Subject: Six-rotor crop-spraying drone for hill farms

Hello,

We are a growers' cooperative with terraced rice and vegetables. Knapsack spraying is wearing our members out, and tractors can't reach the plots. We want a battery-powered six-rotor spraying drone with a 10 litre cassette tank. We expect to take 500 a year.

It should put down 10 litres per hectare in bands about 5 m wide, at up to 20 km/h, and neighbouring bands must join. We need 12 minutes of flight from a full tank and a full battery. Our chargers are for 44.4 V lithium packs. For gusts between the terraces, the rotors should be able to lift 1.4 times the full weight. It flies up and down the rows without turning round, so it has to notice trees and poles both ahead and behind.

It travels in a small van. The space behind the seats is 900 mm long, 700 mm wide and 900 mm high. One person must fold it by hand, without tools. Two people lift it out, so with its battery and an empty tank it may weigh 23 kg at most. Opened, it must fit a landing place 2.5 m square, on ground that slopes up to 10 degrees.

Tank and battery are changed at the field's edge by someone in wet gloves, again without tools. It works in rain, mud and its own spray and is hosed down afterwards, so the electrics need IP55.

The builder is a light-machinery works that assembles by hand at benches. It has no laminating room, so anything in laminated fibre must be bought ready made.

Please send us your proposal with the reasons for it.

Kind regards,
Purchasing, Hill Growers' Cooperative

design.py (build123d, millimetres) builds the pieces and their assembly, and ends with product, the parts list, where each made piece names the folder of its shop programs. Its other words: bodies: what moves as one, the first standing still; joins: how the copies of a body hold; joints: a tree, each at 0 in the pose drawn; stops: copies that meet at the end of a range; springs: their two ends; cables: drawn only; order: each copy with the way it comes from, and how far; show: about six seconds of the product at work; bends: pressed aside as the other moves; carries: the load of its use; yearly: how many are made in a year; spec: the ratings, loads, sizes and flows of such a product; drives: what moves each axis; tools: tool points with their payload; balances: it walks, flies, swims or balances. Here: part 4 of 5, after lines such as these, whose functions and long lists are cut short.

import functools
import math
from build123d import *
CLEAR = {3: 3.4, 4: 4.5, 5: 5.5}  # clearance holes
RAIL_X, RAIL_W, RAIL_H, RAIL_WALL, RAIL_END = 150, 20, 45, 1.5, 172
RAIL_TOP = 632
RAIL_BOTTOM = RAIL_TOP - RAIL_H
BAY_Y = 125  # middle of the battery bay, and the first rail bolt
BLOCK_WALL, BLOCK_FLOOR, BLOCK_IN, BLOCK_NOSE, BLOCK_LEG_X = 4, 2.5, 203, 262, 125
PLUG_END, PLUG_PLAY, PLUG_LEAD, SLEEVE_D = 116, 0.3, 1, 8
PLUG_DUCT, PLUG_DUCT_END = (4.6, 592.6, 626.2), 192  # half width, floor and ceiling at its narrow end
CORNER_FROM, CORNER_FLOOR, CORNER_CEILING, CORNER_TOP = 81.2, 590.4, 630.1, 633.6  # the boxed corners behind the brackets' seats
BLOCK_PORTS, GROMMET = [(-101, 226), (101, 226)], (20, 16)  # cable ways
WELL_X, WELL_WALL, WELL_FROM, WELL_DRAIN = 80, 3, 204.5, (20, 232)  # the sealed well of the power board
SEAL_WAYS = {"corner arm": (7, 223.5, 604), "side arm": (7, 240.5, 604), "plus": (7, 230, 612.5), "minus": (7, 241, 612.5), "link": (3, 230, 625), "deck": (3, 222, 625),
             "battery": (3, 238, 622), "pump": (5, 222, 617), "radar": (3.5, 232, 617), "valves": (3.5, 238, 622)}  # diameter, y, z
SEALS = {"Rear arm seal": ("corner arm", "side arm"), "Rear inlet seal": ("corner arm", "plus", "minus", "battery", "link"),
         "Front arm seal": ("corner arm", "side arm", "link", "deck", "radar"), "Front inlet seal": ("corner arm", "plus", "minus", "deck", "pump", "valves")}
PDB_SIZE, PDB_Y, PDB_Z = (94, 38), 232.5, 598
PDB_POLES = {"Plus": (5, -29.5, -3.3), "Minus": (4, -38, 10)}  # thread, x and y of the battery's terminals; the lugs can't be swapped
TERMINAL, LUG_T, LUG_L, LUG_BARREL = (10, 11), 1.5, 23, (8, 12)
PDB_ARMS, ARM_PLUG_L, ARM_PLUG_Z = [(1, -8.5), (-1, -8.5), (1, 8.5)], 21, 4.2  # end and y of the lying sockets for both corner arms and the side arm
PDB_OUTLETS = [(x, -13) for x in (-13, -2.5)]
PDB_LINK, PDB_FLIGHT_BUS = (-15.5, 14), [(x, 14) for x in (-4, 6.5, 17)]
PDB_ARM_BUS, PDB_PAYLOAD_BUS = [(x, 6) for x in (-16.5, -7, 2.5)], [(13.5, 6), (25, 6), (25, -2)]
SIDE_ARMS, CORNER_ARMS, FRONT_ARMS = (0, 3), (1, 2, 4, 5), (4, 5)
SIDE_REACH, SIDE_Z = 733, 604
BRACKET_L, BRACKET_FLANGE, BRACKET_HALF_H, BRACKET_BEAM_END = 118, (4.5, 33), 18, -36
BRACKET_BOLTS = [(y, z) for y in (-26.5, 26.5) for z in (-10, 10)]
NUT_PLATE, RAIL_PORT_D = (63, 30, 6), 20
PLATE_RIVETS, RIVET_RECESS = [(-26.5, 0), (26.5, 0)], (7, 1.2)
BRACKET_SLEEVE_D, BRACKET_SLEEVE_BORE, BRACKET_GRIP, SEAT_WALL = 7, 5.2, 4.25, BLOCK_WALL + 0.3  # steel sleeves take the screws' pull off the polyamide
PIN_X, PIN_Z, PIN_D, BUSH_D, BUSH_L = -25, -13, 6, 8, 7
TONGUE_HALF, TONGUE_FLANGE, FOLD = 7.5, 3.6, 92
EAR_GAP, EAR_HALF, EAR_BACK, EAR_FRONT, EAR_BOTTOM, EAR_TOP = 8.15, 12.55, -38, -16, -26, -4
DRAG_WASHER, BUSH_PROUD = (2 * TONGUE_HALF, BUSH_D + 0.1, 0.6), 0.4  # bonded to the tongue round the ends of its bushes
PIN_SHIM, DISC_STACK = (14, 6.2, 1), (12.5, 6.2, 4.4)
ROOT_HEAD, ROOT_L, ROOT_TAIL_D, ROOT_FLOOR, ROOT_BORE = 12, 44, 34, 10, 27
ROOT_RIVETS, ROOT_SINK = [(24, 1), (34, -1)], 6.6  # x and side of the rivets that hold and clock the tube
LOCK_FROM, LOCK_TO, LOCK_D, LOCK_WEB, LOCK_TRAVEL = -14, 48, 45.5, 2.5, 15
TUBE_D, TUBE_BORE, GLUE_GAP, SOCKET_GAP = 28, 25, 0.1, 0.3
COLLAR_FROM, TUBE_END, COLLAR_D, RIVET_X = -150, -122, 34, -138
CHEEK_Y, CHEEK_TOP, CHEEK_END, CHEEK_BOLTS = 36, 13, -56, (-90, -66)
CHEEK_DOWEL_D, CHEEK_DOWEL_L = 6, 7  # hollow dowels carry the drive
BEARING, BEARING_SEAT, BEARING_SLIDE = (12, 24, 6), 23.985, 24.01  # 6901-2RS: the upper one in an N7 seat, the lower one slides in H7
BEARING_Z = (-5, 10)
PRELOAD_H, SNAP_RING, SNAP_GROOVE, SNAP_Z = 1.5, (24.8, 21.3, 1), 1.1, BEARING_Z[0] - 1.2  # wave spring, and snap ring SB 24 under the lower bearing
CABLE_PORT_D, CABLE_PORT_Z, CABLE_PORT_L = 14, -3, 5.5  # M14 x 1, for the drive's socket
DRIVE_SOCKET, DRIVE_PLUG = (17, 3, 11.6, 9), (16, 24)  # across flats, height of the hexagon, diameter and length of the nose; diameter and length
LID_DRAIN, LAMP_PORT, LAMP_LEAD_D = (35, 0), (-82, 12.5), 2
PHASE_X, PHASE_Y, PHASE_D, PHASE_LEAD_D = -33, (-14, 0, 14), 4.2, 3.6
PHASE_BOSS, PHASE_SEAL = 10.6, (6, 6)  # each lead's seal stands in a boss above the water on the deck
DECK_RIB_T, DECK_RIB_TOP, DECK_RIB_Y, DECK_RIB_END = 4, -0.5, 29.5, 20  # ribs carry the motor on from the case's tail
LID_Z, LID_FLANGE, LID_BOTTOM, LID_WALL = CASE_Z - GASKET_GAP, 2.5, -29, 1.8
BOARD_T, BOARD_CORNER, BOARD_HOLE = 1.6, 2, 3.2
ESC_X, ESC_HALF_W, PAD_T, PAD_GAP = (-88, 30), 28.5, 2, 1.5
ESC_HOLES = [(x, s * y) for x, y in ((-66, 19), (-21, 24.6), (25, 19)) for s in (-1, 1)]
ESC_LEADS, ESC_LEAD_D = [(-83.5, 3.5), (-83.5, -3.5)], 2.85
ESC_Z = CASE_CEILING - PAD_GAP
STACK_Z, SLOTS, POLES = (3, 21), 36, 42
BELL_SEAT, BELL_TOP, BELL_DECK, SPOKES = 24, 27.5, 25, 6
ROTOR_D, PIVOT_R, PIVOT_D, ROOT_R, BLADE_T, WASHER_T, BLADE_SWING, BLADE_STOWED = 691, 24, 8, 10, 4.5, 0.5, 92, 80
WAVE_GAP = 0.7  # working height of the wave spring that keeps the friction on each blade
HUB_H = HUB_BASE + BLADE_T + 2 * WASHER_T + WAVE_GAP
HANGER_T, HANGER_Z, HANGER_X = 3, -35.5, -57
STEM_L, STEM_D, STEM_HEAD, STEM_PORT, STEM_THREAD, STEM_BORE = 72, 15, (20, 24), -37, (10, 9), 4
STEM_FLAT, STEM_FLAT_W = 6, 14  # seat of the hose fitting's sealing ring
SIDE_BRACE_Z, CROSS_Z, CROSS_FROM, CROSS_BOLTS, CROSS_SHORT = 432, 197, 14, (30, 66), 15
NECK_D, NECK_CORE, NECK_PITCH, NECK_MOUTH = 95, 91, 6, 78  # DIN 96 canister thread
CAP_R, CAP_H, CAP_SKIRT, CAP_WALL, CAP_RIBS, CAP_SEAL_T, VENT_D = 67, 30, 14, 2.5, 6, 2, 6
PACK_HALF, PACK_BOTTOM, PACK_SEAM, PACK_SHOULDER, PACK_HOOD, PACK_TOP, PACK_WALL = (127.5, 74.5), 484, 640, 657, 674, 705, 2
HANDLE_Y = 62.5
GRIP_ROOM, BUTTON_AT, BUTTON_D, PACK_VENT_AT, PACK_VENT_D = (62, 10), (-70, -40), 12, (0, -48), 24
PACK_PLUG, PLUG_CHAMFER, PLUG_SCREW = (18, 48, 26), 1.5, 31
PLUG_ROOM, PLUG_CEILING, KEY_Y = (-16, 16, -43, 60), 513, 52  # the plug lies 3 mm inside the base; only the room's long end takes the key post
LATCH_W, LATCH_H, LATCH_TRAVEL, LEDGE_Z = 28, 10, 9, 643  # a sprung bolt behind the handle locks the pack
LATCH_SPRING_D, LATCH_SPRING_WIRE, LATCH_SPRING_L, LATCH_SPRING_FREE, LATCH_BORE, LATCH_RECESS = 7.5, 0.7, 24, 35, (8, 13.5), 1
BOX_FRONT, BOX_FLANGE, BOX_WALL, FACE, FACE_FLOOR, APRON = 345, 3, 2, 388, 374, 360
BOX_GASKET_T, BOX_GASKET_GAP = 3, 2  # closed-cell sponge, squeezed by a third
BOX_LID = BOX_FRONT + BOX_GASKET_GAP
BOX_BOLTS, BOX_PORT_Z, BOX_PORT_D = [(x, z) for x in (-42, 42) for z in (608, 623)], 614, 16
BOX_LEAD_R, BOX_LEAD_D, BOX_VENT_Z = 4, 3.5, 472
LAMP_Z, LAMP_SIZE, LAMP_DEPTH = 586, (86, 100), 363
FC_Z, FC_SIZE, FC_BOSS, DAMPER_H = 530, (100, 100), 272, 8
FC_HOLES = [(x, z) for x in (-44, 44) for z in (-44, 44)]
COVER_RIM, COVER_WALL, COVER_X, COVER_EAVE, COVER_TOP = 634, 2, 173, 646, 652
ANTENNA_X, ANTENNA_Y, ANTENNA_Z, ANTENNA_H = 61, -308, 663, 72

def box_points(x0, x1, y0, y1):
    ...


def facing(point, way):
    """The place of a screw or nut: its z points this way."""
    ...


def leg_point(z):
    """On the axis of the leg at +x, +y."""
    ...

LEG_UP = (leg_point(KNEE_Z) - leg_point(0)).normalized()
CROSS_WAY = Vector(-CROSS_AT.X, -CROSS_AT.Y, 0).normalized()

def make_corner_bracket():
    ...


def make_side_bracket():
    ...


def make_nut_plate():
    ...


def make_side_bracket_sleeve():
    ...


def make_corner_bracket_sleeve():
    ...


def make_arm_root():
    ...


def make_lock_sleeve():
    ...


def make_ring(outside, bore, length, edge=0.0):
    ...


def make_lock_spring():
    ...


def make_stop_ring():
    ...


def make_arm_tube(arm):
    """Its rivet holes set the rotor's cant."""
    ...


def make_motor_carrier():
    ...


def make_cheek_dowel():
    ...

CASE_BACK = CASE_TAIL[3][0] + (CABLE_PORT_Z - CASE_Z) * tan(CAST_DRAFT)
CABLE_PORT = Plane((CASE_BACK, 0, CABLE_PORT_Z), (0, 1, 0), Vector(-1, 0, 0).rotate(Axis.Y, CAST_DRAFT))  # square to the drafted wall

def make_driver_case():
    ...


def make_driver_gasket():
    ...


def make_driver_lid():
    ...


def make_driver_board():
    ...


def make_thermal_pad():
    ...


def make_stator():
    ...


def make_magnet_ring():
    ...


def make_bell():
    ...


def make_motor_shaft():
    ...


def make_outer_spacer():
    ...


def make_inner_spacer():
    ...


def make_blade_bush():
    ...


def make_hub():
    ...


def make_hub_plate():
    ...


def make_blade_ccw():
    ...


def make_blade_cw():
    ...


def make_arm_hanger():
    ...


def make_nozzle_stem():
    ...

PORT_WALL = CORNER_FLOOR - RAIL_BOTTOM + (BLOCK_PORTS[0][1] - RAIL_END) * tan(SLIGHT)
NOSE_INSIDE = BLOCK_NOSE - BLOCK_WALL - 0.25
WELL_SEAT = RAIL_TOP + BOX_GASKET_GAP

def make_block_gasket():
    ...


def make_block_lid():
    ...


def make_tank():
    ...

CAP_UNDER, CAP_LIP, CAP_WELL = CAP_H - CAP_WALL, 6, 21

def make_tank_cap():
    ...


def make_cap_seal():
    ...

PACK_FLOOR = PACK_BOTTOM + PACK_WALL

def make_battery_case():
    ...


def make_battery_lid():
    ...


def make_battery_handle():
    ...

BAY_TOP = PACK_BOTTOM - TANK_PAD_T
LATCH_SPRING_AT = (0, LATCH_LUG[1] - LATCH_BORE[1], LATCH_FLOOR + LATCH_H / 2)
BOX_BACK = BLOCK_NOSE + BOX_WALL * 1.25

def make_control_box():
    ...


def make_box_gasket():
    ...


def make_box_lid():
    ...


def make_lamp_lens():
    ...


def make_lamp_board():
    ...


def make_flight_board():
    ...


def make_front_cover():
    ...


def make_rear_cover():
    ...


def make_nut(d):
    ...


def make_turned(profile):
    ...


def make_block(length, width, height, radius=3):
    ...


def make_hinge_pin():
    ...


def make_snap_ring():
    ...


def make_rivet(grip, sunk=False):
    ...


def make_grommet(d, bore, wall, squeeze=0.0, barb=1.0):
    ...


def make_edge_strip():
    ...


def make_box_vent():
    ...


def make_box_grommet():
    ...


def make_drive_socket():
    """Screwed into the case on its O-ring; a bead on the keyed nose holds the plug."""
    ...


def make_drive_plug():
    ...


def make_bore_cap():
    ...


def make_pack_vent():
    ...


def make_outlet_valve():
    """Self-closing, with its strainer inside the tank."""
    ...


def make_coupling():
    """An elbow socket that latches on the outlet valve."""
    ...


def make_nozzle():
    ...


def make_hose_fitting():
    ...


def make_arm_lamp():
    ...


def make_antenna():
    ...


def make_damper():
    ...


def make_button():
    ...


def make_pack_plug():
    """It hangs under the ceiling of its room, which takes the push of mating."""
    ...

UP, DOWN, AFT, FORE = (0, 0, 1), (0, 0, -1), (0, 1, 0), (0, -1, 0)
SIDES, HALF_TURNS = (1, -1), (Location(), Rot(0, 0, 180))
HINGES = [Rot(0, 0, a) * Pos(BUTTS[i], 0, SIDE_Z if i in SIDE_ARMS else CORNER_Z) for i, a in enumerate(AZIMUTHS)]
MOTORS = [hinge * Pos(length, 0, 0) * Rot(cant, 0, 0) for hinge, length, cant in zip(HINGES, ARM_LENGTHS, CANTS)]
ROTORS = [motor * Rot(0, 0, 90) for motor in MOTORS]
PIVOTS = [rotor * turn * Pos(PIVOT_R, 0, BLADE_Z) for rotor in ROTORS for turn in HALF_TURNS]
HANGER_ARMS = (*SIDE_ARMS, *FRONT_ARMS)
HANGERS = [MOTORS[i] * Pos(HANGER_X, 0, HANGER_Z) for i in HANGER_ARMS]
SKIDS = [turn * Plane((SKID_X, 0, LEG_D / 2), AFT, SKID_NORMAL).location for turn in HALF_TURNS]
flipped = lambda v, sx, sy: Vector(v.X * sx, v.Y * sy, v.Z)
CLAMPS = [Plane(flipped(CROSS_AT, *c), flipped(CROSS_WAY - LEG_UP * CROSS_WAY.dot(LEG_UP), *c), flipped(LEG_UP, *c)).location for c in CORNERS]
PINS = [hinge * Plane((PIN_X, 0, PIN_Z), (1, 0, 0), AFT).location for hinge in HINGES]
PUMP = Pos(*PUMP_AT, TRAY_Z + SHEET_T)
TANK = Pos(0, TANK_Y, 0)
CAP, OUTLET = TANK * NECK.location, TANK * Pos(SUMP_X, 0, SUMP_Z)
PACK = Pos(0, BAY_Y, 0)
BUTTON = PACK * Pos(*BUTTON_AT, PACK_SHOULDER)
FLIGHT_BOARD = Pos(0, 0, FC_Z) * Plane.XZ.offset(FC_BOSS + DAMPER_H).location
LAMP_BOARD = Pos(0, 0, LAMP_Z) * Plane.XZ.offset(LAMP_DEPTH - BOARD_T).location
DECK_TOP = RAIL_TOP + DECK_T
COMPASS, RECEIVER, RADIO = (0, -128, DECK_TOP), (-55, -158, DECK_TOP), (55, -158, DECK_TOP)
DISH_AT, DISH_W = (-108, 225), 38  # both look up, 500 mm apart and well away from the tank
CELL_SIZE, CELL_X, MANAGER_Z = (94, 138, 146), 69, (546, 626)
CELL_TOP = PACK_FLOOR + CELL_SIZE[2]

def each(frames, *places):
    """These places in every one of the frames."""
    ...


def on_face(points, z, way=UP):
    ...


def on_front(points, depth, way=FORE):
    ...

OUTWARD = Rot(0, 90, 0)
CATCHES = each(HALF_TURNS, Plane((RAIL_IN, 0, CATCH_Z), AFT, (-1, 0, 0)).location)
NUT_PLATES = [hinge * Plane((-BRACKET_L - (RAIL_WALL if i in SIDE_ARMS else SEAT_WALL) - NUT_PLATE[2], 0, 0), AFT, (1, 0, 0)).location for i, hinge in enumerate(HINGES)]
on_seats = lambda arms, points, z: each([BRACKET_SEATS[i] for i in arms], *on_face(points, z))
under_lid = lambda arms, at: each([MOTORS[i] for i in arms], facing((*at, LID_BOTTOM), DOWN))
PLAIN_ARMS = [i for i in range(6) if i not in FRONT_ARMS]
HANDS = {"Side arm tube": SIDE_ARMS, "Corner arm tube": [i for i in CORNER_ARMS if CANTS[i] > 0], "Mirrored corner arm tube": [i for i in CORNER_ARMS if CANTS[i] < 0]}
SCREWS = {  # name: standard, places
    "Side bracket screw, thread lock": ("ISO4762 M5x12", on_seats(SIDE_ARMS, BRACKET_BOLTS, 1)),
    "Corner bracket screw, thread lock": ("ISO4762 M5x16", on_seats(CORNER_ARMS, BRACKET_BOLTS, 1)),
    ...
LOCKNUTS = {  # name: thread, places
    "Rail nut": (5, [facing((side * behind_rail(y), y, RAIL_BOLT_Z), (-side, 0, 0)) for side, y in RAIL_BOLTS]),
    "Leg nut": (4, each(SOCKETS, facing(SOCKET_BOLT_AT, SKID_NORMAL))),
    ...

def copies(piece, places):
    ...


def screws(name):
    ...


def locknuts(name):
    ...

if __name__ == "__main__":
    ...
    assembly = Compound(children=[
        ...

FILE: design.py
        *copies(make_grommet(VENT_D, 2, BLOCK_FLOOR, 0.1, 0.4), each(HALF_TURNS, facing((*WELL_DRAIN, RAIL_BOTTOM), DOWN))),  # Well drain
        *copies(make_grommet(CLEAR[4], 0, BLOCK_NOSE - NOSE_INSIDE, 0.4, 0.5), on_front(BOX_BOLTS, -BLOCK_NOSE, AFT)),  # Small blanking plug
        facing((0, BLOCK_NOSE, BOX_PORT_Z), AFT) * make_grommet(BOX_PORT_D, 0, BLOCK_NOSE - NOSE_INSIDE, 0.8),  # Large blanking plug-1
        *copies(make_block_gasket(), each(HALF_TURNS, Pos(0, 0, (RAIL_TOP + WELL_SEAT - BOX_GASKET_T) / 2))),  # End block gasket
        *copies(make_block_lid(), each(HALF_TURNS, Pos(0, 0, WELL_SEAT))),  # End block lid
        *copies(make_block(DISH_W, DISH_W, 11, 6), each(HALF_TURNS, Pos(*DISH_AT, CORNER_TOP))),  # Satellite antenna
        Pos(COMPASS) * make_block(30, 30, 10),  # Compass-1
        Pos(RECEIVER) * make_block(56, 40, 15),  # RTK receiver-1
        Pos(RADIO) * make_block(56, 40, 15),  # Radio module-1
        Location() * make_control_box(),  # Control box-1
        *copies(make_grommet(*GROMMET, PORT_WALL), each(HALF_TURNS, *on_face(BLOCK_PORTS, RAIL_BOTTOM, DOWN))),  # Harness grommet
        facing((0, -BOX_BACK, BOX_PORT_Z), FORE) * make_box_grommet(),  # Box grommet-1
        facing((0, -BLOCK_NOSE, BOX_VENT_Z), AFT) * make_box_vent(),  # Box vent-1
        *copies(make_ring(7, 4.1, 1), on_front(BOX_BOLTS, BOX_BACK) + on_front(BOX_BOLTS, NOSE_INSIDE, AFT)),  # Sealing washer
        *copies(make_turned(box_points(1.5, 2, -4, 0)), each([FLIGHT_BOARD], *on_face(FC_HOLES, -DAMPER_H))),  # Damper insert
        *copies(make_damper(), each([FLIGHT_BOARD], *on_face(FC_HOLES, -DAMPER_H))),  # Damper
        FLIGHT_BOARD * make_flight_board(),  # Flight control board-1
        Plane.XZ.offset((BOX_FRONT + BOX_LID - BOX_GASKET_T) / 2).location * make_box_gasket(),  # Box gasket-1
        Location() * make_box_lid(),  # Control box lid-1
        Location() * make_lamp_lens(),  # Lamp lens-1
        LAMP_BOARD * make_lamp_board(),  # Lamp board-1
        Location() * make_front_cover(),  # Front cover-1
        Location() * make_rear_cover(),  # Rear cover-1
        *copies(make_antenna(), [Pos(s * ANTENNA_X, ANTENNA_Y, ANTENNA_Z) for s in SIDES]),  # Stub antenna
        *copies(make_nut(6), [facing((s * ANTENNA_X, ANTENNA_Y, ANTENNA_Z - COVER_WALL), DOWN) for s in SIDES]),  # Antenna nut
        TANK * make_tank(),  # Tank-1
        OUTLET * make_outlet_valve(),  # Outlet valve-1
        OUTLET * make_coupling(),  # Tank coupling-1
        CAP * make_tank_cap(),  # Tank cap-1
        CAP * Pos(0, 0, CAP_UNDER - CAP_SEAL_T) * make_cap_seal(),  # Cap seal-1
        CAP * Pos(0, 0, CAP_H - 5) * make_grommet(VENT_D, 2, CAP_WALL),  # Cap vent-1
        PACK * make_battery_case(),  # Battery case-1
        PACK * make_battery_lid(),  # Battery lid-1
        PACK * Pos(0, HANDLE_Y, 0) * make_battery_handle(),  # Battery handle-1
        BUTTON * make_button(),  # Battery button-1
        BUTTON * facing((0, 0, -PACK_WALL), DOWN) * make_nut(BUTTON_D),  # Button nut-1
        PACK * Pos(*PACK_VENT_AT, PACK_SHOULDER) * make_pack_vent(),  # Battery vent-1
        *copies(make_block(*CELL_SIZE, 5), [PACK * Pos(s * CELL_X, 0, PACK_FLOOR) for s in SIDES]),  # Cell module
        PACK * Pos(0, 0, MANAGER_Z[0]) * make_block(2 * CELL_X - CELL_SIZE[0], 110, MANAGER_Z[1] - MANAGER_Z[0]),  # Battery manager-1
        PACK * Pos(0, 0, PLUG_CEILING) * make_pack_plug(),  # Battery plug-1
        *copies(make_side_bracket(), [HINGES[i] for i in SIDE_ARMS]),  # Side hinge bracket
        *copies(make_corner_bracket(), [HINGES[i] for i in CORNER_ARMS]),  # Corner hinge bracket
        *copies(make_nut_plate(), NUT_PLATES),  # Nut plate
        *copies(make_edge_strip(), NUT_PLATES),  # Edge strip
        *copies(make_rivet(RAIL_WALL + NUT_PLATE[2]), on_seats(SIDE_ARMS, PLATE_RIVETS, -BRACKET_GRIP)),  # Side plate rivet
        *copies(make_rivet(SEAT_WALL + NUT_PLATE[2]), on_seats(CORNER_ARMS, PLATE_RIVETS, -BRACKET_GRIP)),  # Corner plate rivet
        *copies(make_side_bracket_sleeve(), on_seats(SIDE_ARMS, BRACKET_BOLTS, 0)),  # Side bracket sleeve
        *copies(make_corner_bracket_sleeve(), on_seats(CORNER_ARMS, BRACKET_BOLTS, 0)),  # Corner bracket sleeve
        *copies(make_hinge_pin(), each(PINS, Pos(0, 0, EAR_HALF + PIN_SHIM[2] + DISC_STACK[2]))),  # Hinge pin
        *copies(make_ring(*DISC_STACK), each(PINS, Pos(0, 0, EAR_HALF + PIN_SHIM[2]))),  # Disc spring stack
        *copies(make_ring(*PIN_SHIM), each(PINS, Pos(0, 0, EAR_HALF))),  # Hinge shim
        *copies(make_ring(*DRAG_WASHER), each(PINS, Pos(0, 0, TONGUE_HALF), Pos(0, 0, -TONGUE_HALF - DRAG_WASHER[2]))),  # Drag washer
        *copies(make_ring(PIN_SHIM[0], CLEAR[5] - 0.2, PIN_SHIM[2]), each(PINS, Pos(0, 0, -EAR_HALF - PIN_SHIM[2]))),  # Hinge washer
        *copies(make_ring(BUSH_D + 0.04, PIN_D + 0.03, BUSH_L), each(HINGES, *[facing((PIN_X, s * (TONGUE_HALF + BUSH_PROUD - BUSH_L), PIN_Z), (0, s, 0)) for s in SIDES])),  # Hinge bush
        *copies(make_arm_root(), HINGES),  # Arm root
        *copies(make_lock_sleeve(), HINGES),  # Lock sleeve
        *copies(make_lock_spring(), each(HINGES, Pos(ROOT_HEAD + LOCK_WEB, 0, 0) * OUTWARD)),  # Lock spring
        *copies(make_stop_ring(), each(HINGES, Pos(ROOT_L, 0, 0) * OUTWARD)),  # Stop ring
        *copies(make_arm_tube(SIDE_ARMS[0]), [HINGES[i] for i in SIDE_ARMS]),  # Side arm tube
        *copies(make_arm_tube(HANDS["Corner arm tube"][0]), [HINGES[i] for i in HANDS["Corner arm tube"]]),  # Corner arm tube
        *copies(make_arm_tube(HANDS["Mirrored corner arm tube"][0]), [HINGES[i] for i in HANDS["Mirrored corner arm tube"]]),  # Mirrored corner arm tube
        *copies(make_rivet((ROOT_TAIL_D - TUBE_BORE) / 2 - 0.3, True), each(HINGES, *[facing((x, s * (ROOT_TAIL_D / 2 - 0.3), 0), (0, s, 0)) for x, s in ROOT_RIVETS])),  # Root rivet
        *copies(make_motor_carrier(), MOTORS),  # Motor carrier
        *copies(make_rivet((COLLAR_D - TUBE_BORE) / 2), each(MOTORS, Pos(RIVET_X, 0, COLLAR_D / 2))),  # Carrier rivet
        *copies(make_driver_case(), MOTORS),  # Driver case
        *copies(make_cheek_dowel(), each(MOTORS, *[facing((x, s * (CHEEK_Y - CHEEK_DOWEL_L), 0), (0, s, 0)) for s in SIDES for x in CHEEK_BOLTS])),  # Cheek dowel
        *copies(make_drive_socket(), each(MOTORS, CABLE_PORT.location)),  # Drive socket
        *copies(make_drive_plug(), each(MOTORS, CABLE_PORT.location)),  # Drive plug
        *copies(make_ring(PHASE_SEAL[0] + 0.4, PHASE_LEAD_D, PHASE_SEAL[1], 0.4), each(MOTORS, *[Pos(PHASE_X, y, DECK_RIB_TOP - PHASE_SEAL[1]) for y in PHASE_Y])),  # Phase seal
        *copies(make_bore_cap(), MOTORS),  # Bore cap
        *copies(make_grommet(VENT_D, 2, LID_WALL, 0.1, 0.4), under_lid(range(6), LID_DRAIN)),  # Driver drain
        *copies(make_grommet(VENT_D, LAMP_LEAD_D, LID_WALL, 0.3, 0.5), under_lid(FRONT_ARMS, LAMP_PORT)),  # Lamp grommet
        *copies(make_grommet(VENT_D, 0, LID_WALL, 0.3, 0.5), under_lid(PLAIN_ARMS, LAMP_PORT)),  # Driver blanking plug
        *copies(make_thermal_pad(), each(MOTORS, Pos(0, 0, ESC_Z - (PAD_T - PAD_GAP) / 2))),  # Thermal pad
        *copies(make_driver_board(), each(MOTORS, Pos(0, 0, ESC_Z) * Rot(180, 0, 0))),  # Motor driver board
        *copies(make_driver_gasket(), each(MOTORS, Pos(0, 0, LID_Z - 0.1))),  # Driver gasket
        *copies(make_driver_lid(), MOTORS),  # Driver lid
        *copies(make_stator(), MOTORS),  # Motor stator
        *copies(make_ring(BEARING[1], 16.4, BEARING[2]), each(MOTORS, *[Pos(0, 0, z) for z in BEARING_Z])),  # Bearing outer ring
        *copies(make_ring(15.8, BEARING[0], BEARING[2]), each(MOTORS, *[Pos(0, 0, z) for z in BEARING_Z])),  # Bearing inner ring
        *copies(make_outer_spacer(), each(MOTORS, Pos(0, 0, BEARING_Z[0] + BEARING[2] + PRELOAD_H))),  # Outer spacer
        *copies(make_ring(23.6, 19.5, PRELOAD_H), each(MOTORS, Pos(0, 0, BEARING_Z[0] + BEARING[2]))),  # Preload wave spring
        *copies(make_snap_ring(), each(MOTORS, Pos(0, 0, SNAP_Z + 0.05))),  # Snap ring
        *copies(make_inner_spacer(), each(MOTORS, Pos(0, 0, BEARING_Z[0] + BEARING[2]))),  # Inner spacer
        *copies(make_motor_shaft(), ROTORS),  # Motor shaft
        *copies(make_ring(15, 5.3, 1.2), each(ROTORS, Pos(0, 0, BEARING_Z[0] - 1.2))),  # Shaft washer
        *copies(make_bell(), ROTORS),  # Motor bell
        *copies(make_magnet_ring(), ROTORS),  # Motor rotor
        *copies(make_hub(), each(ROTORS, Pos(0, 0, BELL_TOP))),  # Rotor hub
        *copies(make_hub_plate(), each(ROTORS, Pos(0, 0, BELL_TOP + HUB_H))),  # Hub plate
        *copies(make_blade_bush(), each(PIVOTS, Pos(0, 0, -BLADE_T / 2 - WASHER_T))),  # Blade bush
        *copies(make_ring(18, PIVOT_D + 0.2, WASHER_T), each(PIVOTS, Pos(0, 0, -BLADE_T / 2 - WASHER_T), Pos(0, 0, BLADE_T / 2))),  # Friction washer
        *copies(make_ring(15, PIVOT_D + 0.4, WAVE_GAP), each(PIVOTS, Pos(0, 0, BLADE_T / 2 + WASHER_T))),  # Wave spring
        *copies(make_blade_ccw(), [pivot for k, pivot in enumerate(PIVOTS) if k // 2 % 2 == 0]),  # Rotor blade CCW
        *copies(make_blade_cw(), [pivot for k, pivot in enumerate(PIVOTS) if k // 2 % 2 == 1]),  # Rotor blade CW
        *copies(make_arm_hanger(), each(HANGERS, Pos(-HANGER_X, 0, 0))),  # Arm hanger
        *copies(make_nozzle_stem(), HANGERS[:2]),  # Nozzle stem
        *copies(make_hose_fitting(), each(HANGERS[:2], facing((-STEM_FLAT, 0, STEM_PORT), (-1, 0, 0)))),  # Hose fitting
        *copies(make_nozzle(), each(HANGERS[:2], Pos(0, 0, -STEM_L))),  # Spray nozzle
        *copies(make_arm_lamp(), HANGERS[2:]),  # Arm lamp
        *screws("Side bracket screw, thread lock"),  # Side bracket screw, thread lock
        *screws("Corner bracket screw, thread lock"),  # Corner bracket screw, thread lock
        *screws("Cheek screw, thread lock"),  # Cheek screw, thread lock
        *screws("Driver lid screw, thread lock"),  # Driver lid screw, thread lock
        *screws("Driver board screw, thread lock"),  # Driver board screw, thread lock
        *screws("Shaft screw, thread lock"),  # Shaft screw, thread lock
        *screws("Hub screw, thread lock"),  # Hub screw, thread lock
        *screws("Blade bolt, thread lock"),  # Blade bolt, thread lock
        *screws("Hanger screw, thread lock"),  # Hanger screw, thread lock
        *screws("Rail bolt"),  # Rail bolt
        *screws("Leg bolt"),  # Leg bolt
        *screws("Clamp screw"),  # Clamp screw
        *screws("Clamp bolt"),  # Clamp bolt
        *screws("Brace bolt"),  # Brace bolt
        *screws("Tray bolt"),  # Tray bolt
        *screws("Radar screw, thread lock"),  # Radar screw, thread lock
        *screws("Pump screw, thread lock"),  # Pump screw, thread lock
        *screws("Bay screw"),  # Bay screw
        *screws("Socket screw, thread lock"),  # Socket screw, thread lock
        *screws("Key screw, thread lock"),  # Key screw, thread lock
        *screws("Plug screw, nylon patch"),  # Plug screw, nylon patch
        *screws("Block lid screw"),  # Block lid screw
        *screws("Box bolt"),  # Box bolt
        *screws("Box lid screw"),  # Box lid screw
        *screws("Flight board screw, thread lock"),  # Flight board screw, thread lock
        *screws("Lamp board screw"),  # Lamp board screw
        *screws("Power board screw"),  # Power board screw
        *screws("Plus lug screw, nylon patch"),  # Plus lug screw, nylon patch
        *screws("Minus lug screw, nylon patch"),  # Minus lug screw, nylon patch
        *screws("Cover screw, nylon patch"),  # Cover screw, nylon patch
        *screws("Handle screw"),  # Handle screw
        *locknuts("Rail nut"),  # Rail nut
        *locknuts("Leg nut"),  # Leg nut
        *locknuts("Clamp nut"),  # Clamp nut
        *locknuts("Brace nut"),  # Brace nut
        *locknuts("Tray nut"),  # Tray nut
        *locknuts("Bay nut"),  # Bay nut
        *locknuts("Box nut"),  # Box nut
        *locknuts("Hinge nut"),  # Hinge nut
    ])


# How it goes together and moves

def point(place, *local):
    return [round(v, 3) for v in (place * Pos(*local)).position]


def way(place, *local):
    return [round(v, 5) for v in (place * Pos(*local)).position - place.position]


def of(name, index, per=1):
    """The copies of a piece that belong to the index-th of several like places."""
    return [f"{name}-{index * per + k + 1}" for k in range(per)]


def one(name, index):
    return f"{name}-{index + 1}"


def put(names, source=None, travel=30, **more):
    return {"put": [names] if isinstance(names, str) else names, **({"from": list(source), "travel": travel} if source else {}), **more}


def fasten(name, index=0, per=None, travel=None, **more):
    """Steps for screws or nuts, each along its own axis."""
    standard, places = SCREWS.get(name) or LOCKNUTS[name]
    per, steps = per or len(places), {}
    for k in range(index * per, index * per + per):
        steps.setdefault(tuple(way(places[k], *UP)), []).append(one(name, k))
    return [put(names, source, travel or (float(standard.split("x")[1]) + 3 if name in SCREWS else 10), **more) for source, names in steps.items()]


def side_or_corner(name, i, per=1):
    return of(f"Side {name}", SIDE_ARMS.index(i), per) if i in SIDE_ARMS else of(f"Corner {name}", CORNER_ARMS.index(i), per)


def tube_of(i):
    return next(one(name, arms.index(i)) for name, arms in HANDS.items() if i in arms)


def grommet_of(i):
    return one("Lamp grommet", FRONT_ARMS.index(i)) if i in FRONT_ARMS else one("Driver blanking plug", PLAIN_ARMS.index(i))


def blades_of(i):
    return of("Rotor blade CW" if i % 2 else "Rotor blade CCW", i // 2, 2)


def hung_on(i):
    if i not in HANGER_ARMS:
        return []
    k = HANGER_ARMS.index(i)
    return [one(name, k) for name in ("Arm hanger", "Hanger screw, thread lock", "Nozzle stem", "Hose fitting", "Spray nozzle")[:5 if k < 2 else 2]] + [one("Arm lamp", k - 2)] * (k >= 2)


def parts_of(i, **counts):
    return [copy for name, per in counts.items() for copy in of(name, i, per)]


ARM_PARTS = {"Arm root": 1, "Hinge bush": 2, "Drag washer": 2, "Lock spring": 1, "Stop ring": 1, "Motor carrier": 1, "Root rivet": 2, "Carrier rivet": 1, "Cheek dowel": 4, "Cheek screw, thread lock": 4, "Driver case": 1, "Thermal pad": 1,
             "Motor driver board": 1, "Driver board screw, thread lock": len(ESC_HOLES), "Driver gasket": 1, "Driver lid": 1, "Driver lid screw, thread lock": 6, "Motor stator": 1, "Bearing outer ring": 2, "Outer spacer": 1, "Preload wave spring": 1, "Snap ring": 1,
             "Drive socket": 1, "Drive plug": 1, "Phase seal": 3, "Bore cap": 1, "Driver drain": 1}
ROTOR_PARTS = {"Motor rotor": 1, "Motor bell": 1, "Motor shaft": 1, "Bearing inner ring": 2, "Inner spacer": 1, "Shaft washer": 1, "Shaft screw, thread lock": 1, "Rotor hub": 1, "Hub plate": 1,
               "Hub screw, thread lock": 4, "Blade bush": 2, "Friction washer": 4, "Wave spring": 2, "Blade bolt, thread lock": 2}
bodies = {"frame": ["Side rail-1"], "pump rotor": ["Pump rotor-1"], "tank": ["Tank-1", "Outlet valve-1"], "coupling": ["Tank coupling-1"], "cap": ["Tank cap-1", "Cap seal-1", "Cap vent-1"],
          "battery": ["Battery case-1", "Battery lid-1", "Battery handle-1", "Battery manager-1", "Battery plug-1", "Battery button-1", "Button nut-1", "Battery vent-1", *of("Cell module", 0, 2), *of("Handle screw", 0, 2),
                      *of("Plug screw, nylon patch", 0, 2)], "latch": ["Battery latch-1"]}

joints = [{"name": "pump", "type": "hinge", "on": "frame", "moves": "pump rotor", "at": point(PUMP, 0, 0, 0), "axis": UP},
          {"name": "tank", "type": "slide", "on": "frame", "moves": "tank", "at": point(OUTLET, 0, 0, 0), "axis": UP, "range": [0, 360], "loose": True, "after": {"coupling": 20}},  # pulled out of its two catches
          {"name": "coupling", "type": "slide", "on": "tank", "moves": "coupling", "at": point(OUTLET, 0, 0, 0), "axis": DOWN, "range": [0, 20], "comes_out": True, "holds_by": ["Tank coupling-1", "Outlet valve-1"]},
          {"name": "cap", "type": "screw", "on": "tank", "moves": "cap", "at": point(CAP, 0, 0, 0), "axis": way(CAP, *UP), "pitch": NECK_PITCH, "range": [0, 900], "comes_out": True},
          {"name": "latch", "type": "slide", "on": "frame", "moves": "latch", "at": LATCH_SPRING_AT, "axis": AFT, "range": [0, LATCH_TRAVEL]},
          {"name": "battery", "type": "slide", "on": "frame", "moves": "battery", "at": [0, BAY_Y, PACK_BOTTOM], "axis": UP, "range": [0, 230], "comes_out": True,
           "after": {"latch": LATCH_TRAVEL}, "holds_by": ["Battery latch-1", "Battery lid-1"]}]
joins = [*[[one("Side brace", k), one("Skid", k), "weld"] for k in range(2)],  # TIG, all round
         *[[one("Hose clip", k), one("Side brace", k), "glue"] for k in range(2)],
         *[[one("Frame rivet", k), one("Side rail", rail), "stake"] for k, rail in enumerate((1, 1, 0, 0, 0, 0, 1, 1))],  # blind rivets, set from outside
         *[[rivet, one("Side rail", k), "stake"] for k in range(2) for rivet in of("Catch rivet", k, 2)],
         *[[rivet, one("Side rail", k), "stake"] for k in range(2) for rivet in of("Saddle rivet", k, 4)],
         *[[one("Seat pad", k), seat, "glue"] for k, seat in enumerate(of("Tank saddle", 0, 4) + ["Battery tray-1"] * 4)],  # self-adhesive
         *[[unit, "Front deck-1", "glue"] for unit in ("Compass-1", "RTK receiver-1", "Radio module-1")], *[[one("Satellite antenna", k), one("End block", k), "glue"] for k in range(2)],  # foam tape
         *[[sleeve, one("End block", k), "press"] for k in range(2) for sleeve in of("Rail sleeve", k, 4)], *[[one("Well drain", k), one("End block", k), "snap"] for k in range(2)],
         *[[plug, "End block-1", "snap"] for plug in ("Large blanking plug-1", *of("Small blanking plug", 0, 4))],
         *[[isolator, "Battery tray-1", "snap"] for isolator in of("Socket isolator", 0, 2)], ["Battery vent-1", "Battery lid-1", "snap"],
         *[[insert, "Control box-1", "press"] for insert in of("Damper insert", 0, 4)],  # heat-set
         ["Lamp lens-1", "Control box lid-1", "glue"], *[[one(f"{name} terminal", k), one("Power board", k), "solder"] for name in PDB_POLES for k in range(2)],
         *[[one("Harness grommet", k), wall, "snap"] for k, wall in enumerate(["End block-1"] * 2 + ["End block-2"] * 2)], ["Box grommet-1", "Control box-1", "snap"], ["Box vent-1", "Control box-1", "snap"],
         ["Outlet valve-1", "Tank-1", "weld"],  # spin-welded
         ["Cap vent-1", "Tank cap-1", "snap"], ["Cap seal-1", "Tank cap-1", "press"],  # the seal is 0.6 oversize
         *[[unit, "Battery case-1", "glue"] for unit in ("Battery lid-1", "Battery plug-1", *of("Cell module", 0, 2))], ["Battery manager-1", "Cell module-1", "glue"]]
stops = [*[{"joint": "latch", "at": at, "between": ["Battery latch-1", other]} for at, other in ((0, "Battery lid-1"), (LATCH_TRAVEL, "Latch housing-1"))],
         {"joint": "battery", "at": 0, "between": ["Battery case-1", "Seat pad-5"]}]
springs = [{"copy": "Latch spring-1", "from": ["latch", LATCH_SPRING_AT], "to": ["frame", point(Pos(LATCH_SPRING_AT), 0, LATCH_SPRING_L, 0)]}]
drives = [{"joint": "pump", "by": ["Pump case-1", "Pump rotor-1"], "rated": 0.15, "peak": 0.3, "speed": 18000}]
for i, (hinge, motor) in enumerate(zip(HINGES, MOTORS)):
    n = i + 1
    arm, lock, rotor = f"arm {n}", f"sleeve {n}", f"rotor {n}"
    root, sleeve, case, bell = (one(name, i) for name in ("Arm root", "Lock sleeve", "Driver case", "Motor bell"))
    [bracket] = side_or_corner("hinge bracket", i)
    bodies |= {arm: [tube_of(i), grommet_of(i), *parts_of(i, **ARM_PARTS), *hung_on(i)], lock: [sleeve], rotor: parts_of(i, **ROTOR_PARTS)}
    joints += [{"name": f"fold {n}", "type": "hinge", "on": "frame", "moves": arm, "at": point(hinge, PIN_X, 0, PIN_Z), "axis": way(hinge, *AFT), "range": [0, FOLD],
                "after": {f"lock {n}": LOCK_TRAVEL, f"blade {n}a": BLADE_STOWED, f"blade {n}b": -BLADE_STOWED}, "holds_by": [sleeve, bracket]},
               {"name": f"lock {n}", "type": "slide", "on": arm, "moves": lock, "at": point(hinge, 0, 0, 0), "axis": way(hinge, 1, 0, 0), "range": [0, LOCK_TRAVEL]},
               {"name": rotor, "type": "hinge", "on": arm, "moves": rotor, "at": point(motor, 0, 0, 0), "axis": way(motor, *UP)}]
    for k, blade in enumerate(blades_of(i)):
        name = f"blade {n}{'ab'[k]}"
        bodies[name] = [blade]
        joints.append({"name": name, "type": "hinge", "on": rotor, "moves": name, "at": point(PIVOTS[2 * i + k], 0, 0, 0), "axis": way(motor, *UP), "range": [-BLADE_SWING, BLADE_SWING],
                       "holds_by": [one("Friction washer", 4 * i + 2 * k + 1), blade]})
    joins += [[one("Edge strip", i), one("Nut plate", i), "glue"], [tube_of(i), root, "glue"], *[[rivet, tube_of(i), "stake"] for rivet in of("Root rivet", i, 2)],
              *[[rivet, one("Nut plate", i), "stake"] for rivet in side_or_corner("plate rivet", i, 2)],
              [one("Stop ring", i), tube_of(i), "glue"], [one("Motor carrier", i), tube_of(i), "glue"], [one("Carrier rivet", i), tube_of(i), "stake"],  # blind rivets
              *[[bush, root, "press"] for bush in of("Hinge bush", i, 2)], *[[lining, root, "glue"] for lining in of("Drag washer", i, 2)], [one("Drive plug", i), one("Drive socket", i), "snap"],
              *[[seal, case, "press"] for seal in (*of("Phase seal", i, 3), one("Bore cap", i))], *[[plug, one("Driver lid", i), "snap"] for plug in (grommet_of(i), one("Driver drain", i))],
              [one("Motor stator", i), case, "glue"], [one("Thermal pad", i), case, "glue"],  # the pad clings by its tack
              [of("Bearing outer ring", i, 2)[1], case, "press"], [one("Snap ring", i), case, "snap"], [one("Motor rotor", i), bell, "glue"], [one("Motor shaft", i), bell, "press"]]
    stops += [{"joint": f"fold {n}", "at": at, "between": [root, bracket]} for at in (0, FOLD)]
    stops += [{"joint": f"lock {n}", "at": 0, "between": [sleeve, root]}, {"joint": f"lock {n}", "at": LOCK_TRAVEL, "between": [sleeve, one("Stop ring", i)]}]
    springs.append({"copy": one("Lock spring", i), "from": [lock, point(hinge, ROOT_HEAD + LOCK_WEB, 0, 0)], "to": [arm, point(hinge, ROOT_L, 0, 0)]})
    drives.append({"joint": rotor, "by": [one("Motor stator", i), one("Motor rotor", i)], "rated": 2.3, "peak": 3.8, "speed": 25200})


def drive_steps(i):
    """The drive is closed and tested on the bench. The arm's cable is drawn out of the fork and plugged in before the drive slides home."""
    motor, n = MOTORS[i], i + 1
    up, down, back = way(motor, *UP), way(motor, *DOWN), way(motor * CABLE_PORT.location, *UP)
    bearings = list(zip(of("Bearing outer ring", i, 2), of("Bearing inner ring", i, 2)))
    return [put(one("Driver case", i)), put(list(bearings[1]), down, 40), put([one("Outer spacer", i), one("Inner spacer", i)], down, 35), put(one("Preload wave spring", i), down),
            put(list(bearings[0]), down), put(one("Snap ring", i), down, 15), put(of("Phase seal", i, 3), up, 25), put(one("Motor stator", i), up),
            {"group": f"bell {n}", "steps": [put(one("Motor bell", i)), put(one("Motor rotor", i), down), put(one("Motor shaft", i), up, 35)]}, put(f"@bell {n}", up, 40),
            put(one("Shaft washer", i), down, 15), *fasten("Shaft screw, thread lock", i, 1), put([one("Bore cap", i), one("Thermal pad", i)], down, 15), put(one("Drive socket", i), back, 12),
            put(one("Motor driver board", i), down, 15), *fasten("Driver board screw, thread lock", i, len(ESC_HOLES)), put(one("Driver gasket", i), down, 10),
            {"group": f"driver lid {n}", "steps": [put(one("Driver lid", i)), put([grommet_of(i), one("Driver drain", i)], down, 10)]}, put(f"@driver lid {n}", down, 20),
            *fasten("Driver lid screw, thread lock", i, 6), put(one("Drive plug", i), back, 12)]


def arm_steps(i):
    hinge, motor, n = HINGES[i], MOTORS[i], i + 1
    out, across, up, down = way(hinge, 1, 0, 0), way(hinge, *AFT), way(motor, *UP), way(motor, *DOWN)
    arm = [put(one("Arm root", i)), *[put(copy, way(hinge, 0, s, 0), 20) for name in ("Hinge bush", "Drag washer") for s, copy in zip(SIDES, of(name, i, 2))], put(tube_of(i), out, 45),
           *[put(rivet, way(hinge, 0, s, 0), 12) for (_, s), rivet in zip(ROOT_RIVETS, of("Root rivet", i, 2))], put(one("Lock sleeve", i), out, 360),
           put(one("Lock spring", i), out, 330), put(one("Stop ring", i), out, 300), put(one("Motor carrier", i), out, 35), put(one("Carrier rivet", i), up, 12)]
    steps = [{"group": f"arm {n}", "steps": arm}, put(f"@arm {n}", out, 50),
             *[put(one(name, i), across, 45) for name in ("Hinge shim", "Disc spring stack", "Hinge pin")], put(one("Hinge washer", i), way(hinge, *FORE), 15), *fasten("Hinge nut", i, 1, 15),
             {"group": f"drive {n}", "steps": drive_steps(i)}, put(f"@drive {n}", out, 85), *[put(of("Cheek dowel", 2 * i + k, 2), way(motor, 0, s, 0), 12) for k, s in enumerate(SIDES)]]
    if hung := hung_on(i):
        below = [put(hung[2], down, 15), *fasten("Hanger screw, thread lock", HANGER_ARMS.index(i), 1)] + ([put(hung[3], way(motor, -1, 0, 0), 10), put(hung[4], down, 15)] if i in SIDE_ARMS else [])
        steps += [{"group": f"hanger {n}", "steps": [put(hung[0]), *below]}, put(f"@hanger {n}", down, 45)]
    return steps + fasten("Cheek screw, thread lock", i, 4)


def rotor_steps(i):
    up, washers = way(MOTORS[i], *UP), of("Friction washer", i, 4)
    return [put(names, up, 15) for names in (one("Rotor hub", i), of("Blade bush", i, 2), washers[::2], blades_of(i), washers[1::2], of("Wave spring", i, 2), one("Hub plate", i))] + \
        fasten("Hub screw, thread lock", i, 4) + fasten("Blade bolt, thread lock", i, 2)


def bracket_steps(i, path):
    out, (kind, arms) = way(HINGES[i], 1, 0, 0), ("Side", SIDE_ARMS) if i in SIDE_ARMS else ("Corner", CORNER_ARMS)
    return [{"group": f"plate {i + 1}", "steps": [put(one("Nut plate", i)), put(one("Edge strip", i), out, 10)]}, put(f"@plate {i + 1}", path=path),
            put(side_or_corner("plate rivet", i, 2), out, 18), put(side_or_corner("hinge bracket", i), out), put(side_or_corner("bracket sleeve", i, 4), out, 12), *fasten(f"{kind} bracket screw, thread lock", arms.index(i), 4)]


def catch_steps(k):
    return [put(names, way(CATCHES[k], *UP), 15) for names in (one("Tank catch", k), of("Catch rivet", k, 2), of("Tank saddle", k, 2), of("Saddle rivet", k, 4))]


def skid_steps(k):
    skid = SKIDS[k]
    return [put(one("Skid", k)), put(one("Side brace", k), path=[way(skid, 0, -60, 0), way(skid, 0, 0, 40)]),
            *[put(socket, way(skid, s, 0, 0), 60) for s, socket in zip((-1, 1), of("Leg socket", k, 2))], *fasten("Leg bolt", k, 2), *fasten("Leg nut", k, 2)]


def block_steps(k):
    """Each nut plate slides in through the open side of its corner."""
    sleeves, turn = of("Rail sleeve", k, 4), HALF_TURNS[k]
    return [put(one("End block", k)), put(sleeves[:2], (SIDES[k], 0, 0), 25), put(sleeves[2:], (-SIDES[k], 0, 0), 25), put([*of("Harness grommet", k, 2), one("Well drain", k)], DOWN, 10),
            *[step for s, i in zip(SIDES, CORNER_ARMS[2 * k:]) for step in bracket_steps(i, [way(turn, -16.4 * s, 0, 0), way(turn, 0, -130, 0)])]]


order = [
    {"group": "skid 1", "steps": skid_steps(0)}, {"group": "skid 2", "steps": skid_steps(1)}, put("@skid 1"),
    {"group": "cross", "steps": [put("Radar carrier-1"), put(of("Cross brace", 0, 4), UP), put(of("Brace sleeve", 0, 8), UP, 20), *fasten("Brace bolt"), *fasten("Brace nut"), put("Radar-1", FORE), put("Radar-2", AFT), *fasten("Radar screw, thread lock")]},
    {"group": "plumbing", "steps": [put("Pump tray-1"), put("Spray valves-1", DOWN), *fasten("Pump screw, thread lock", 2, 2), put(["Pump case-1", "Pump rotor-1"], UP), *fasten("Pump screw, thread lock", 0, 4)]},
    put("@plumbing", path=[[0, 0, 5], [-120, 0, 0]]), put("@skid 2", (-1, 0, 0), 100), *fasten("Tray bolt"), put(of("Brace sleeve", 2, 4), DOWN, 25), *fasten("Tray nut"), put(of("Hose clip", 0, 2), DOWN, 10), put("@cross", path=[[0, 0, -60], [0, -650, 0]]),
    *[step for k, clamp in enumerate(CLAMPS) for step in (put(one("Left clamp half", k), way(clamp, *AFT)), put(one("Right clamp half", k), way(clamp, *FORE)),
                                                          *fasten("Clamp screw", k, 1), *fasten("Clamp bolt", k, 1), *fasten("Clamp nut", k, 2))],
    {"group": "frame", "steps": [
        *block_steps(0), put(["Large blanking plug-1", *of("Small blanking plug", 0, 4)], AFT, 12),
        *[step for k, i in enumerate(SIDE_ARMS) for step in ({"group": f"rail {k + 1}", "steps": [put(one("Side rail", k)), *catch_steps(k), *bracket_steps(i, [[0, 210, 0]])]}, put(f"@rail {k + 1}", FORE, 70))],
        {"group": "front block", "steps": block_steps(1)}, put("@front block", FORE, 70), put("Cross member-1", UP, 50), *[put(of("Frame rivet", 2 + k, 2), (-side, 0, 0), 12) for k, side in enumerate(SIDES)]]},
    put("@frame", UP, 80),
    *[put(names, (-side, 0, 0), 35) for k, side in enumerate(SIDES) for names in (one("Battery guide", k), of("Guide sleeve", k, 2))], *fasten("Rail bolt"), *fasten("Rail nut", travel=14),
    {"group": "bay", "steps": [put("Battery tray-1"), put(of("Socket isolator", 0, 2), UP, 10), put(["Battery socket-1", "Key post-1", *of("Seat pad", 1, 4)], UP, 45),
                               *fasten("Socket screw, thread lock"), *fasten("Key screw, thread lock")]}, put("@bay", AFT, 120), *fasten("Bay screw"), *fasten("Bay nut"),
    *[step for k in range(2) for step in ({"group": f"power board {k + 1}", "steps": [put(one("Power board", k)), put([one(f"{name} terminal", k) for name in PDB_POLES], UP, 10)]},
                                          put(f"@power board {k + 1}", UP, 50))], *fasten("Power board screw", travel=50),
    {"group": "box", "steps": [put("Control box-1"), put(of("Damper insert", 0, 4), FORE, 90), put(of("Damper", 0, 4), FORE, 90), put("Box vent-1", AFT, 10)]},
    put("@box", FORE), put(of("Sealing washer", 0, 4), FORE, 90), put(of("Sealing washer", 1, 4), UP, 35), put(of("Box nut", 0, 4), UP, 35), *fasten("Box bolt", travel=100), put("Box grommet-1", FORE, 90),
    put("Flight control board-1", FORE, 80), *fasten("Flight board screw, thread lock", travel=80), put("Box gasket-1", FORE),
    {"group": "lid", "steps": [put("Control box lid-1"), put("Lamp lens-1", AFT, 35), put("Lamp board-1", AFT), *fasten("Lamp board screw", travel=30)]}, put("@lid", FORE), *fasten("Box lid screw"),
    put("Front deck-1", UP, 40), put(of("Frame rivet", 0, 4), UP, 12),
    # Each arm's cable is drawn in from the fork, XT60 first, once the arm is pinned. The battery's leads follow, lugs first, and the wells are shut last.
    *[step for i in range(6) for step in arm_steps(i)],
    *[step for name in PDB_POLES for step in (put(of(f"{name} lug", 0, 2), UP), *fasten(f"{name} lug screw, nylon patch", travel=35))],
    put([f"{name}-1" for name in SEALS], UP, 40), put(of("End block gasket", 0, 2), UP), put(of("End block lid", 0, 2), UP),
    {"group": "latch", "steps": [put("Battery latch-1"), put("Latch spring-1", AFT, 20), put("Latch housing-1", UP)]}, put("@latch", UP), *fasten("Block lid screw"),
    put([*of("Satellite antenna", 0, 2), "Compass-1", "RTK receiver-1", "Radio module-1", *of("Seat pad", 0, 4)], UP),
    {"group": "front cover", "steps": [put("Front cover-1"), put(of("Stub antenna", 0, 2), UP), put(of("Antenna nut", 0, 2), DOWN)]}, put("@front cover", UP, 60),
    put("Rear cover-1", UP, 60), *fasten("Cover screw, nylon patch"),
    *[step for i in range(6) for step in rotor_steps(i)],
    {"group": "battery", "steps": [put("Battery case-1"), put("Battery plug-1", DOWN, 45), *fasten("Plug screw, nylon patch", travel=150), put(of("Cell module", 0, 2), UP, 180), put("Battery manager-1", UP, 120),
                                   {"group": "battery top", "steps": [put("Battery lid-1"), put(["Battery button-1", "Battery vent-1"], UP), put("Button nut-1", DOWN, 20), put("Battery handle-1", UP), *fasten("Handle screw", travel=25)]}, put("@battery top", UP)]},
    put("@battery", UP, 230, aside={"Battery latch-1": [0, LATCH_TRAVEL, 0]}),
    {"group": "tank", "steps": [put("Tank-1"), put("Outlet valve-1", DOWN, 40)]}, put("@tank", UP, 360), put("Tank coupling-1", DOWN),
    {"group": "cap", "steps": [put("Tank cap-1"), put("Cap seal-1", way(CAP, *DOWN)), put("Cap vent-1", way(CAP, *UP))]}, put("@cap", way(CAP, *UP), lead=NECK_PITCH, at=point(CAP, 0, 0, 0))]


def run(body, place, *points):
    """Points of a cable in one frame, each with its heading."""
    return [[body, point(place, *p[:3]), way(place, *Vector(p[3:]).normalized())] for p in points]


def cable(d, *runs, finish="black rubber"):
    return {"d": d, "finish": finish, "through": [p for points in runs for p in points]}


def along_arm(i):
    """From a tie in the bracket's duct over the tongue, through the tube to the plug on the drive. In the fold it lies between the ears and takes 20 mm;
    a spiral, heat-set into its sheath, holds 38 mm and draws that back into the tube as the arm is raised."""
    radius, pitch = 8, 62
    turns = [(38 + pitch * k / 4, -math.sin(k * math.pi / 2), math.cos(k * math.pi / 2)) for k in range(10)]
    coil = [(x, radius * y, radius * z, pitch / math.tau, -radius * z, radius * y) for x, y, z in turns]
    return run("frame", HINGES[i], (-BRACKET_L + 12, 0, 0, 1, 0, 0), (-45, 0, 0, 1, 0, 0)) + run(f"arm {i + 1}", HINGES[i], (0, 0, 1, 1, 0.15, 0), *coil, (turns[-1][0] + 22, 0, -2, 1, 0, 0)) + \
        run(f"arm {i + 1}", MOTORS[i] * CABLE_PORT.location, (0, 0, DRIVE_SOCKET[1] + DRIVE_PLUG[1], *DOWN))


def backward(*points):
    return [(x, y, z, -u, -v, -w) for x, y, z, u, v, w in reversed(points)]


def on_board(at, rise, *heading):
    """At a socket of the power board; this and the next four are in the end block's frame."""
    return (at[0], PDB_Y + at[1], PDB_Z + BOARD_T + rise, *heading)


def in_seal(lead, side):
    return (side * WELL_X, *SEAL_WAYS[lead][1:], side, 0, 0)


def from_hub(socket, lead, side):
    return [on_board(socket, 4, side * 0.3, 0, 1), on_board((socket[0] + side * 20, socket[1] - 4), 20, side, 0, 0), in_seal(lead, side)]


def from_arm_plug(k, lead):
    """The XT60 lies on the board, in line with its way through the seal."""
    end, y = PDB_ARMS[k]
    return [on_board((end * (PDB_SIZE[0] / 2 + ARM_PLUG_L), y), ARM_PLUG_Z, end, 0, 0), in_seal(lead, end)]


def into_rail(side, z):
    return [(side * 139.5, 203.5, z, side, -0.6, 0), *[(side * RAIL_X, y, z, *FORE) for y in (PLUG_DUCT_END - 7, PLUG_END)]]


def down_from_port(side, dx, dy):
    """Through the floor of the front end block, in its frame."""
    x, y = BLOCK_PORTS[1]
    return [(side * (x + dx), y + dy, z, *DOWN) for z in (RAIL_BOTTOM + 8, RAIL_BOTTOM - 6)]


def up_from_socket(side, dx, dy):
    """From the battery's socket through the floor of the rear end block."""
    x, y = BLOCK_PORTS[1]
    return [(side * PACK_PLUG[0] / 2, BAY_Y + 10 + 1.2 * (dy - dx), BAY_TOP - 10, side, 0, 0), (side * (62 + dx - dy), 186, BAY_TOP - 12, side * 0.5, 1, 0),
            (side * (x + dx), y + dy, 540, *UP), (side * (x + dx), y + dy, RAIL_BOTTOM - 2, *UP)]


def to_lug(lead):
    _, x, y = PDB_POLES[lead.title()]
    return [*backward(in_seal(lead, -1)), on_board((x - LUG_L, y), TERMINAL[1] + LUG_BARREL[0] / 2, 1, 0, 0)]


def onto_deck(side):
    """Out of the open side of the front end block's corner, in the block's frame."""
    return [(side * 98, 210, 625, side * 0.4, -1, 0), (side * 101, 193, 629, 0, -1, 0.7), (side * 99, 176, 639, -side * 0.3, -1, 0.2)]


def down_leg(z):
    return (*flipped(leg_point(z), -1, -1) + Vector(13, 3, 0), *-flipped(LEG_UP, -1, -1))


def along_brace(r, rise=11):
    """Tied on that leg's cross brace."""
    inward = flipped(CROSS_WAY, -1, -1)
    return (*Vector(0, 0, CROSS_Z + rise) - inward * r, *inward)


def from_socket(x, y, quarter):
    """From a socket of the flight control board, through one hole of the box's grommet into the front end block."""
    face, (across, up, _) = FC_BOSS + DAMPER_H + BOARD_T, Vector(BOX_LEAD_R, 0).rotate(Axis.Z, 90 * quarter)
    return [(x, -face - 2, FC_Z + y, *FORE), *[(0.85 * x, -face - 18, FC_Z + y + 16, *UP)] * (y < 30), (0.4 * x, -face - 18, 596, *UP),
            (across, -BOX_BACK - 6, BOX_PORT_Z + up, *AFT), (across, 6 - BLOCK_NOSE, BOX_PORT_Z + up, *AFT)]


FLAT, FRONT = HALF_TURNS
LEADS = list(zip(SIDES, ("plus", "minus"), ("red rubber", "black rubber")))
# Supply: battery 44.4 V, 87 A in loaded hover, 210 A for seconds, switched and cut by the battery manager from its button; the stop switch is on the transmitter.
#   Each cell module to the manager: one pole, and a balance lead with six cell taps and two thermistors. Manager to plug: both poles and a CAN pair.
#   Battery socket to each power board: its own 8 AWG pair with bolted lugs on 180 A terminals, 44 A in hover, 109 A at peak; the front pair runs through a rail.
#   Each power board to three drives: 44.4 V, 14 A in hover, 35 A at peak, round PUR cable of 7 mm with two 14 AWG ETFE cores and CAN; an XT60 and a CAN plug at the board,
#     a sealed keyed plug at the drive. In the drive, the socket's tails go to the motor driver board, and three phase leads through their seals to the stator.
#   Front power board, fused: 44.4 V, 3 A to the pump's driver, 44.4 V, 1 A to the flight control board.
#   Flight bus: both processors, motor drivers, radio, RTK receiver and compass. Payload bus: main processor, pump, battery and radars. Their plugs differ; a link lead carries both pairs between the power boards.
#   Flight control board: 12 V, 1.5 A for lamp board, radars, spray valves, flow meter, RTK receiver, compass and radio, a resettable fuse on each outlet; its own 3.3 V comes straight from the 44.4 V.
#   The front motor drivers feed the arm lamps, through a resistor and a resettable fuse, by a round two-core lead. Coaxial leads reach the stub and satellite antennas.
#   Plugs on boards, ties and hose clamps are left out, and a cable of several cores is one line
cables = [
    *[cable(7, run("frame", turn, *from_arm_plug(k, "corner arm"), (s * 108, 211.5, 610, s, -0.05, 0.25)), run("frame", HINGES[i], (-BRACKET_L - 6, 0, 0, 1, 0, 0)), along_arm(i))
      for turn, pair in zip(HALF_TURNS, ((1, 2), (4, 5))) for k, (s, i) in enumerate(zip(SIDES, pair))],
    *[cable(7, run("frame", turn, *from_arm_plug(2, "side arm"), (99, 229, 601, 1, -0.9, -0.2), (122, 210, 602, 1, -0.4, 0.25), *into_rail(1, 607), (145.3, 45, SIDE_Z, *FORE), (145.3, 22, SIDE_Z, *FORE), (167.3, 0, SIDE_Z, 1, 0, 0)), along_arm(i))
      for turn, i in zip(HALF_TURNS, SIDE_ARMS)],
    *[cable(2.6, run(f"arm {i + 1}", motor, (CASE_BACK + CABLE_PORT_L + 3, -y, CABLE_PORT_Z, 1, 0, 0), (x, -y, ESC_Z, 0.2, 0, -1)), finish=colour)
      for i, motor in enumerate(MOTORS) for (x, y), (_, _, colour) in zip(ESC_LEADS, LEADS)],
    *[cable(2, run(f"arm {i + 1}", motor, (CASE_BACK + CABLE_PORT_L + 3, 0, CABLE_PORT_Z - 3, 1, -0.3, -0.8), (ESC_X[0] - 3.5, -6, ESC_Z - 3, 0.3, -0.6, -1), (ESC_LEADS[0][0], -LAMP_PORT[1], ESC_Z - 6.5, 1, -0.3, 0.4)))
      for i, motor in enumerate(MOTORS)],
    *[cable(PHASE_LEAD_D, run(f"arm {i + 1}", motor, (PHASE_X, y, ESC_Z, *UP), (PHASE_X, y, STACK_Z[0] - 2.5, *UP)), finish="red rubber") for i, motor in enumerate(MOTORS) for y in PHASE_Y],
    *[cable(7, run("battery", PACK, *points), finish=colour) for s, _, colour in LEADS for points in (
        [(s * 56, -20, CELL_TOP, -s * 0.3, 0, 1), (s * 33, -20, CELL_TOP + 16, -s, 0, 0), (s * 11, -20, MANAGER_Z[1], *DOWN)], [(0, s * 14, MANAGER_Z[0], *DOWN), (0, s * 14, PLUG_CEILING + PACK_WALL + 4, *DOWN)])],
    cable(7, run("battery", PACK, (42, 25, CELL_TOP, -0.6, 0, 1), (0, 25, CELL_TOP + 17, -1, 0, 0), (-42, 25, CELL_TOP, -0.6, 0, -1))),
    *[cable(4, run("battery", PACK, (s * 46, 2, CELL_TOP, *UP), (s * 31, 2, CELL_TOP + 14, -s, 0, 0), (s * 14, 2, MANAGER_Z[1], *DOWN))) for s in SIDES],
    cable(3, run("battery", PACK, (0, 0, MANAGER_Z[0], *DOWN), (0, 0, PLUG_CEILING + PACK_WALL + 4, *DOWN))),
    cable(3, run("battery", BUTTON, (0, 0, -18, 1, 0, -0.3)), run("battery", PACK, (-28, BUTTON_AT[1], CELL_TOP + 5, 1, 0, 0), (-15, BUTTON_AT[1], MANAGER_Z[1], *DOWN))),
    *[cable(7, run("frame", FLAT, *up_from_socket(-1, 0, -3.7 * s), *to_lug(lead)), finish=colour) for s, lead, colour in LEADS],
    *[cable(7, run("frame", FLAT, *up_from_socket(1, -3.7 * s, 0), (BLOCK_PORTS[1][0] - 3.7 * s, BLOCK_PORTS[1][1], 592, 0.1, -0.1, 1), (122, 210, 617 + 3.7 * s, 1, -0.4, 0.2), *into_rail(1, 618.3 + 3.7 * s)),
            run("frame", FRONT, (1.3 - RAIL_X, 70, 618.3 + 3.7 * s, *AFT), *backward(*into_rail(-1, 618.3 + 3.7 * s)), (-104, 222 - 3 * s, 617 + 3 * s, 1, 0.7, -0.2), *to_lug(lead)), finish=colour) for s, lead, colour in LEADS],
    cable(3, run("frame", FLAT, *up_from_socket(-1, -6, 0), (-95, 229, 610, 0.2, 0.4, 1), *backward(*from_hub(PDB_PAYLOAD_BUS[0], "battery", -1)))),
    cable(3, run("frame", FLAT, *from_hub(PDB_LINK, "link", -1), (-118, 212, 623, -1, -0.4, -0.1), *into_rail(-1, 615)), run("frame", FRONT, *backward(*from_hub(PDB_LINK, "link", 1), (118, 212, 623, 1, -0.4, -0.1), *into_rail(1, 615)))),
    cable(BOX_LEAD_D, run("frame", FLAT, *from_socket(-32, 42, 2)), run("frame", FRONT, (1, 232, 622, -0.2, -1, 0.2), on_board(PDB_OUTLETS[1], 12, 0, -0.3, -1))),
    cable(BOX_LEAD_D, run("frame", FLAT, *from_socket(44, -1, 1)), run("frame", FRONT, on_board(PDB_FLIGHT_BUS[0], 6, -0.3, -0.5, -1))),
    cable(BOX_LEAD_D, run("frame", FLAT, *from_socket(44, -14, 3)), run("frame", FRONT, on_board(PDB_PAYLOAD_BUS[0], 6, 0.7, -0.6, -0.7))),
    cable(3, run("frame", FLAT, (44, -FC_BOSS - DAMPER_H - 4, FC_Z - 27, *FORE), (12, -335, 514, -0.3, -1, 0.3), (0, -358, 523, 0, -1, 0.5), (0, -LAMP_DEPTH - 2, LAMP_Z - LAMP_SIZE[1] / 2 + 1, *UP))),
    *[cable(3, run("frame", FRONT, *from_hub(socket, "deck", s), *onto_deck(s)), run("frame", FLAT, (x - s * 28, y - 2, z + 8, s, 0, 0)))
      for s, socket, (x, y, z) in zip(SIDES, PDB_FLIGHT_BUS[:0:-1], (RECEIVER, RADIO))],
    cable(3, run("frame", FLAT, (-15, COMPASS[1], DECK_TOP + 5, -1, 0, 0), (RECEIVER[0] + 10, RECEIVER[1] + 20, DECK_TOP + 5, *FORE))),
    *[cable(2, run("frame", FLAT, (RADIO[0] + 14 + s * 4, RADIO[1] - 20, DECK_TOP + 10, *FORE), (s * 64, -250, 646, s * 0.1, -1, 0),
                   (s * ANTENNA_X, ANTENNA_Y + 9, ANTENNA_Z - 17, *FORE), (s * ANTENNA_X, ANTENNA_Y, ANTENNA_Z - 8, *UP))) for s in SIDES],
    cable(2, run("frame", FRONT, (DISH_AT[0] + DISH_W / 2, DISH_AT[1], CORNER_TOP + 6, 1, 0, 0)), run("frame", FLAT, (0, -200, DECK_TOP + 6, -1, 0, 0), (RECEIVER[0] + 14, RECEIVER[1] - 20, DECK_TOP + 8, *AFT))),
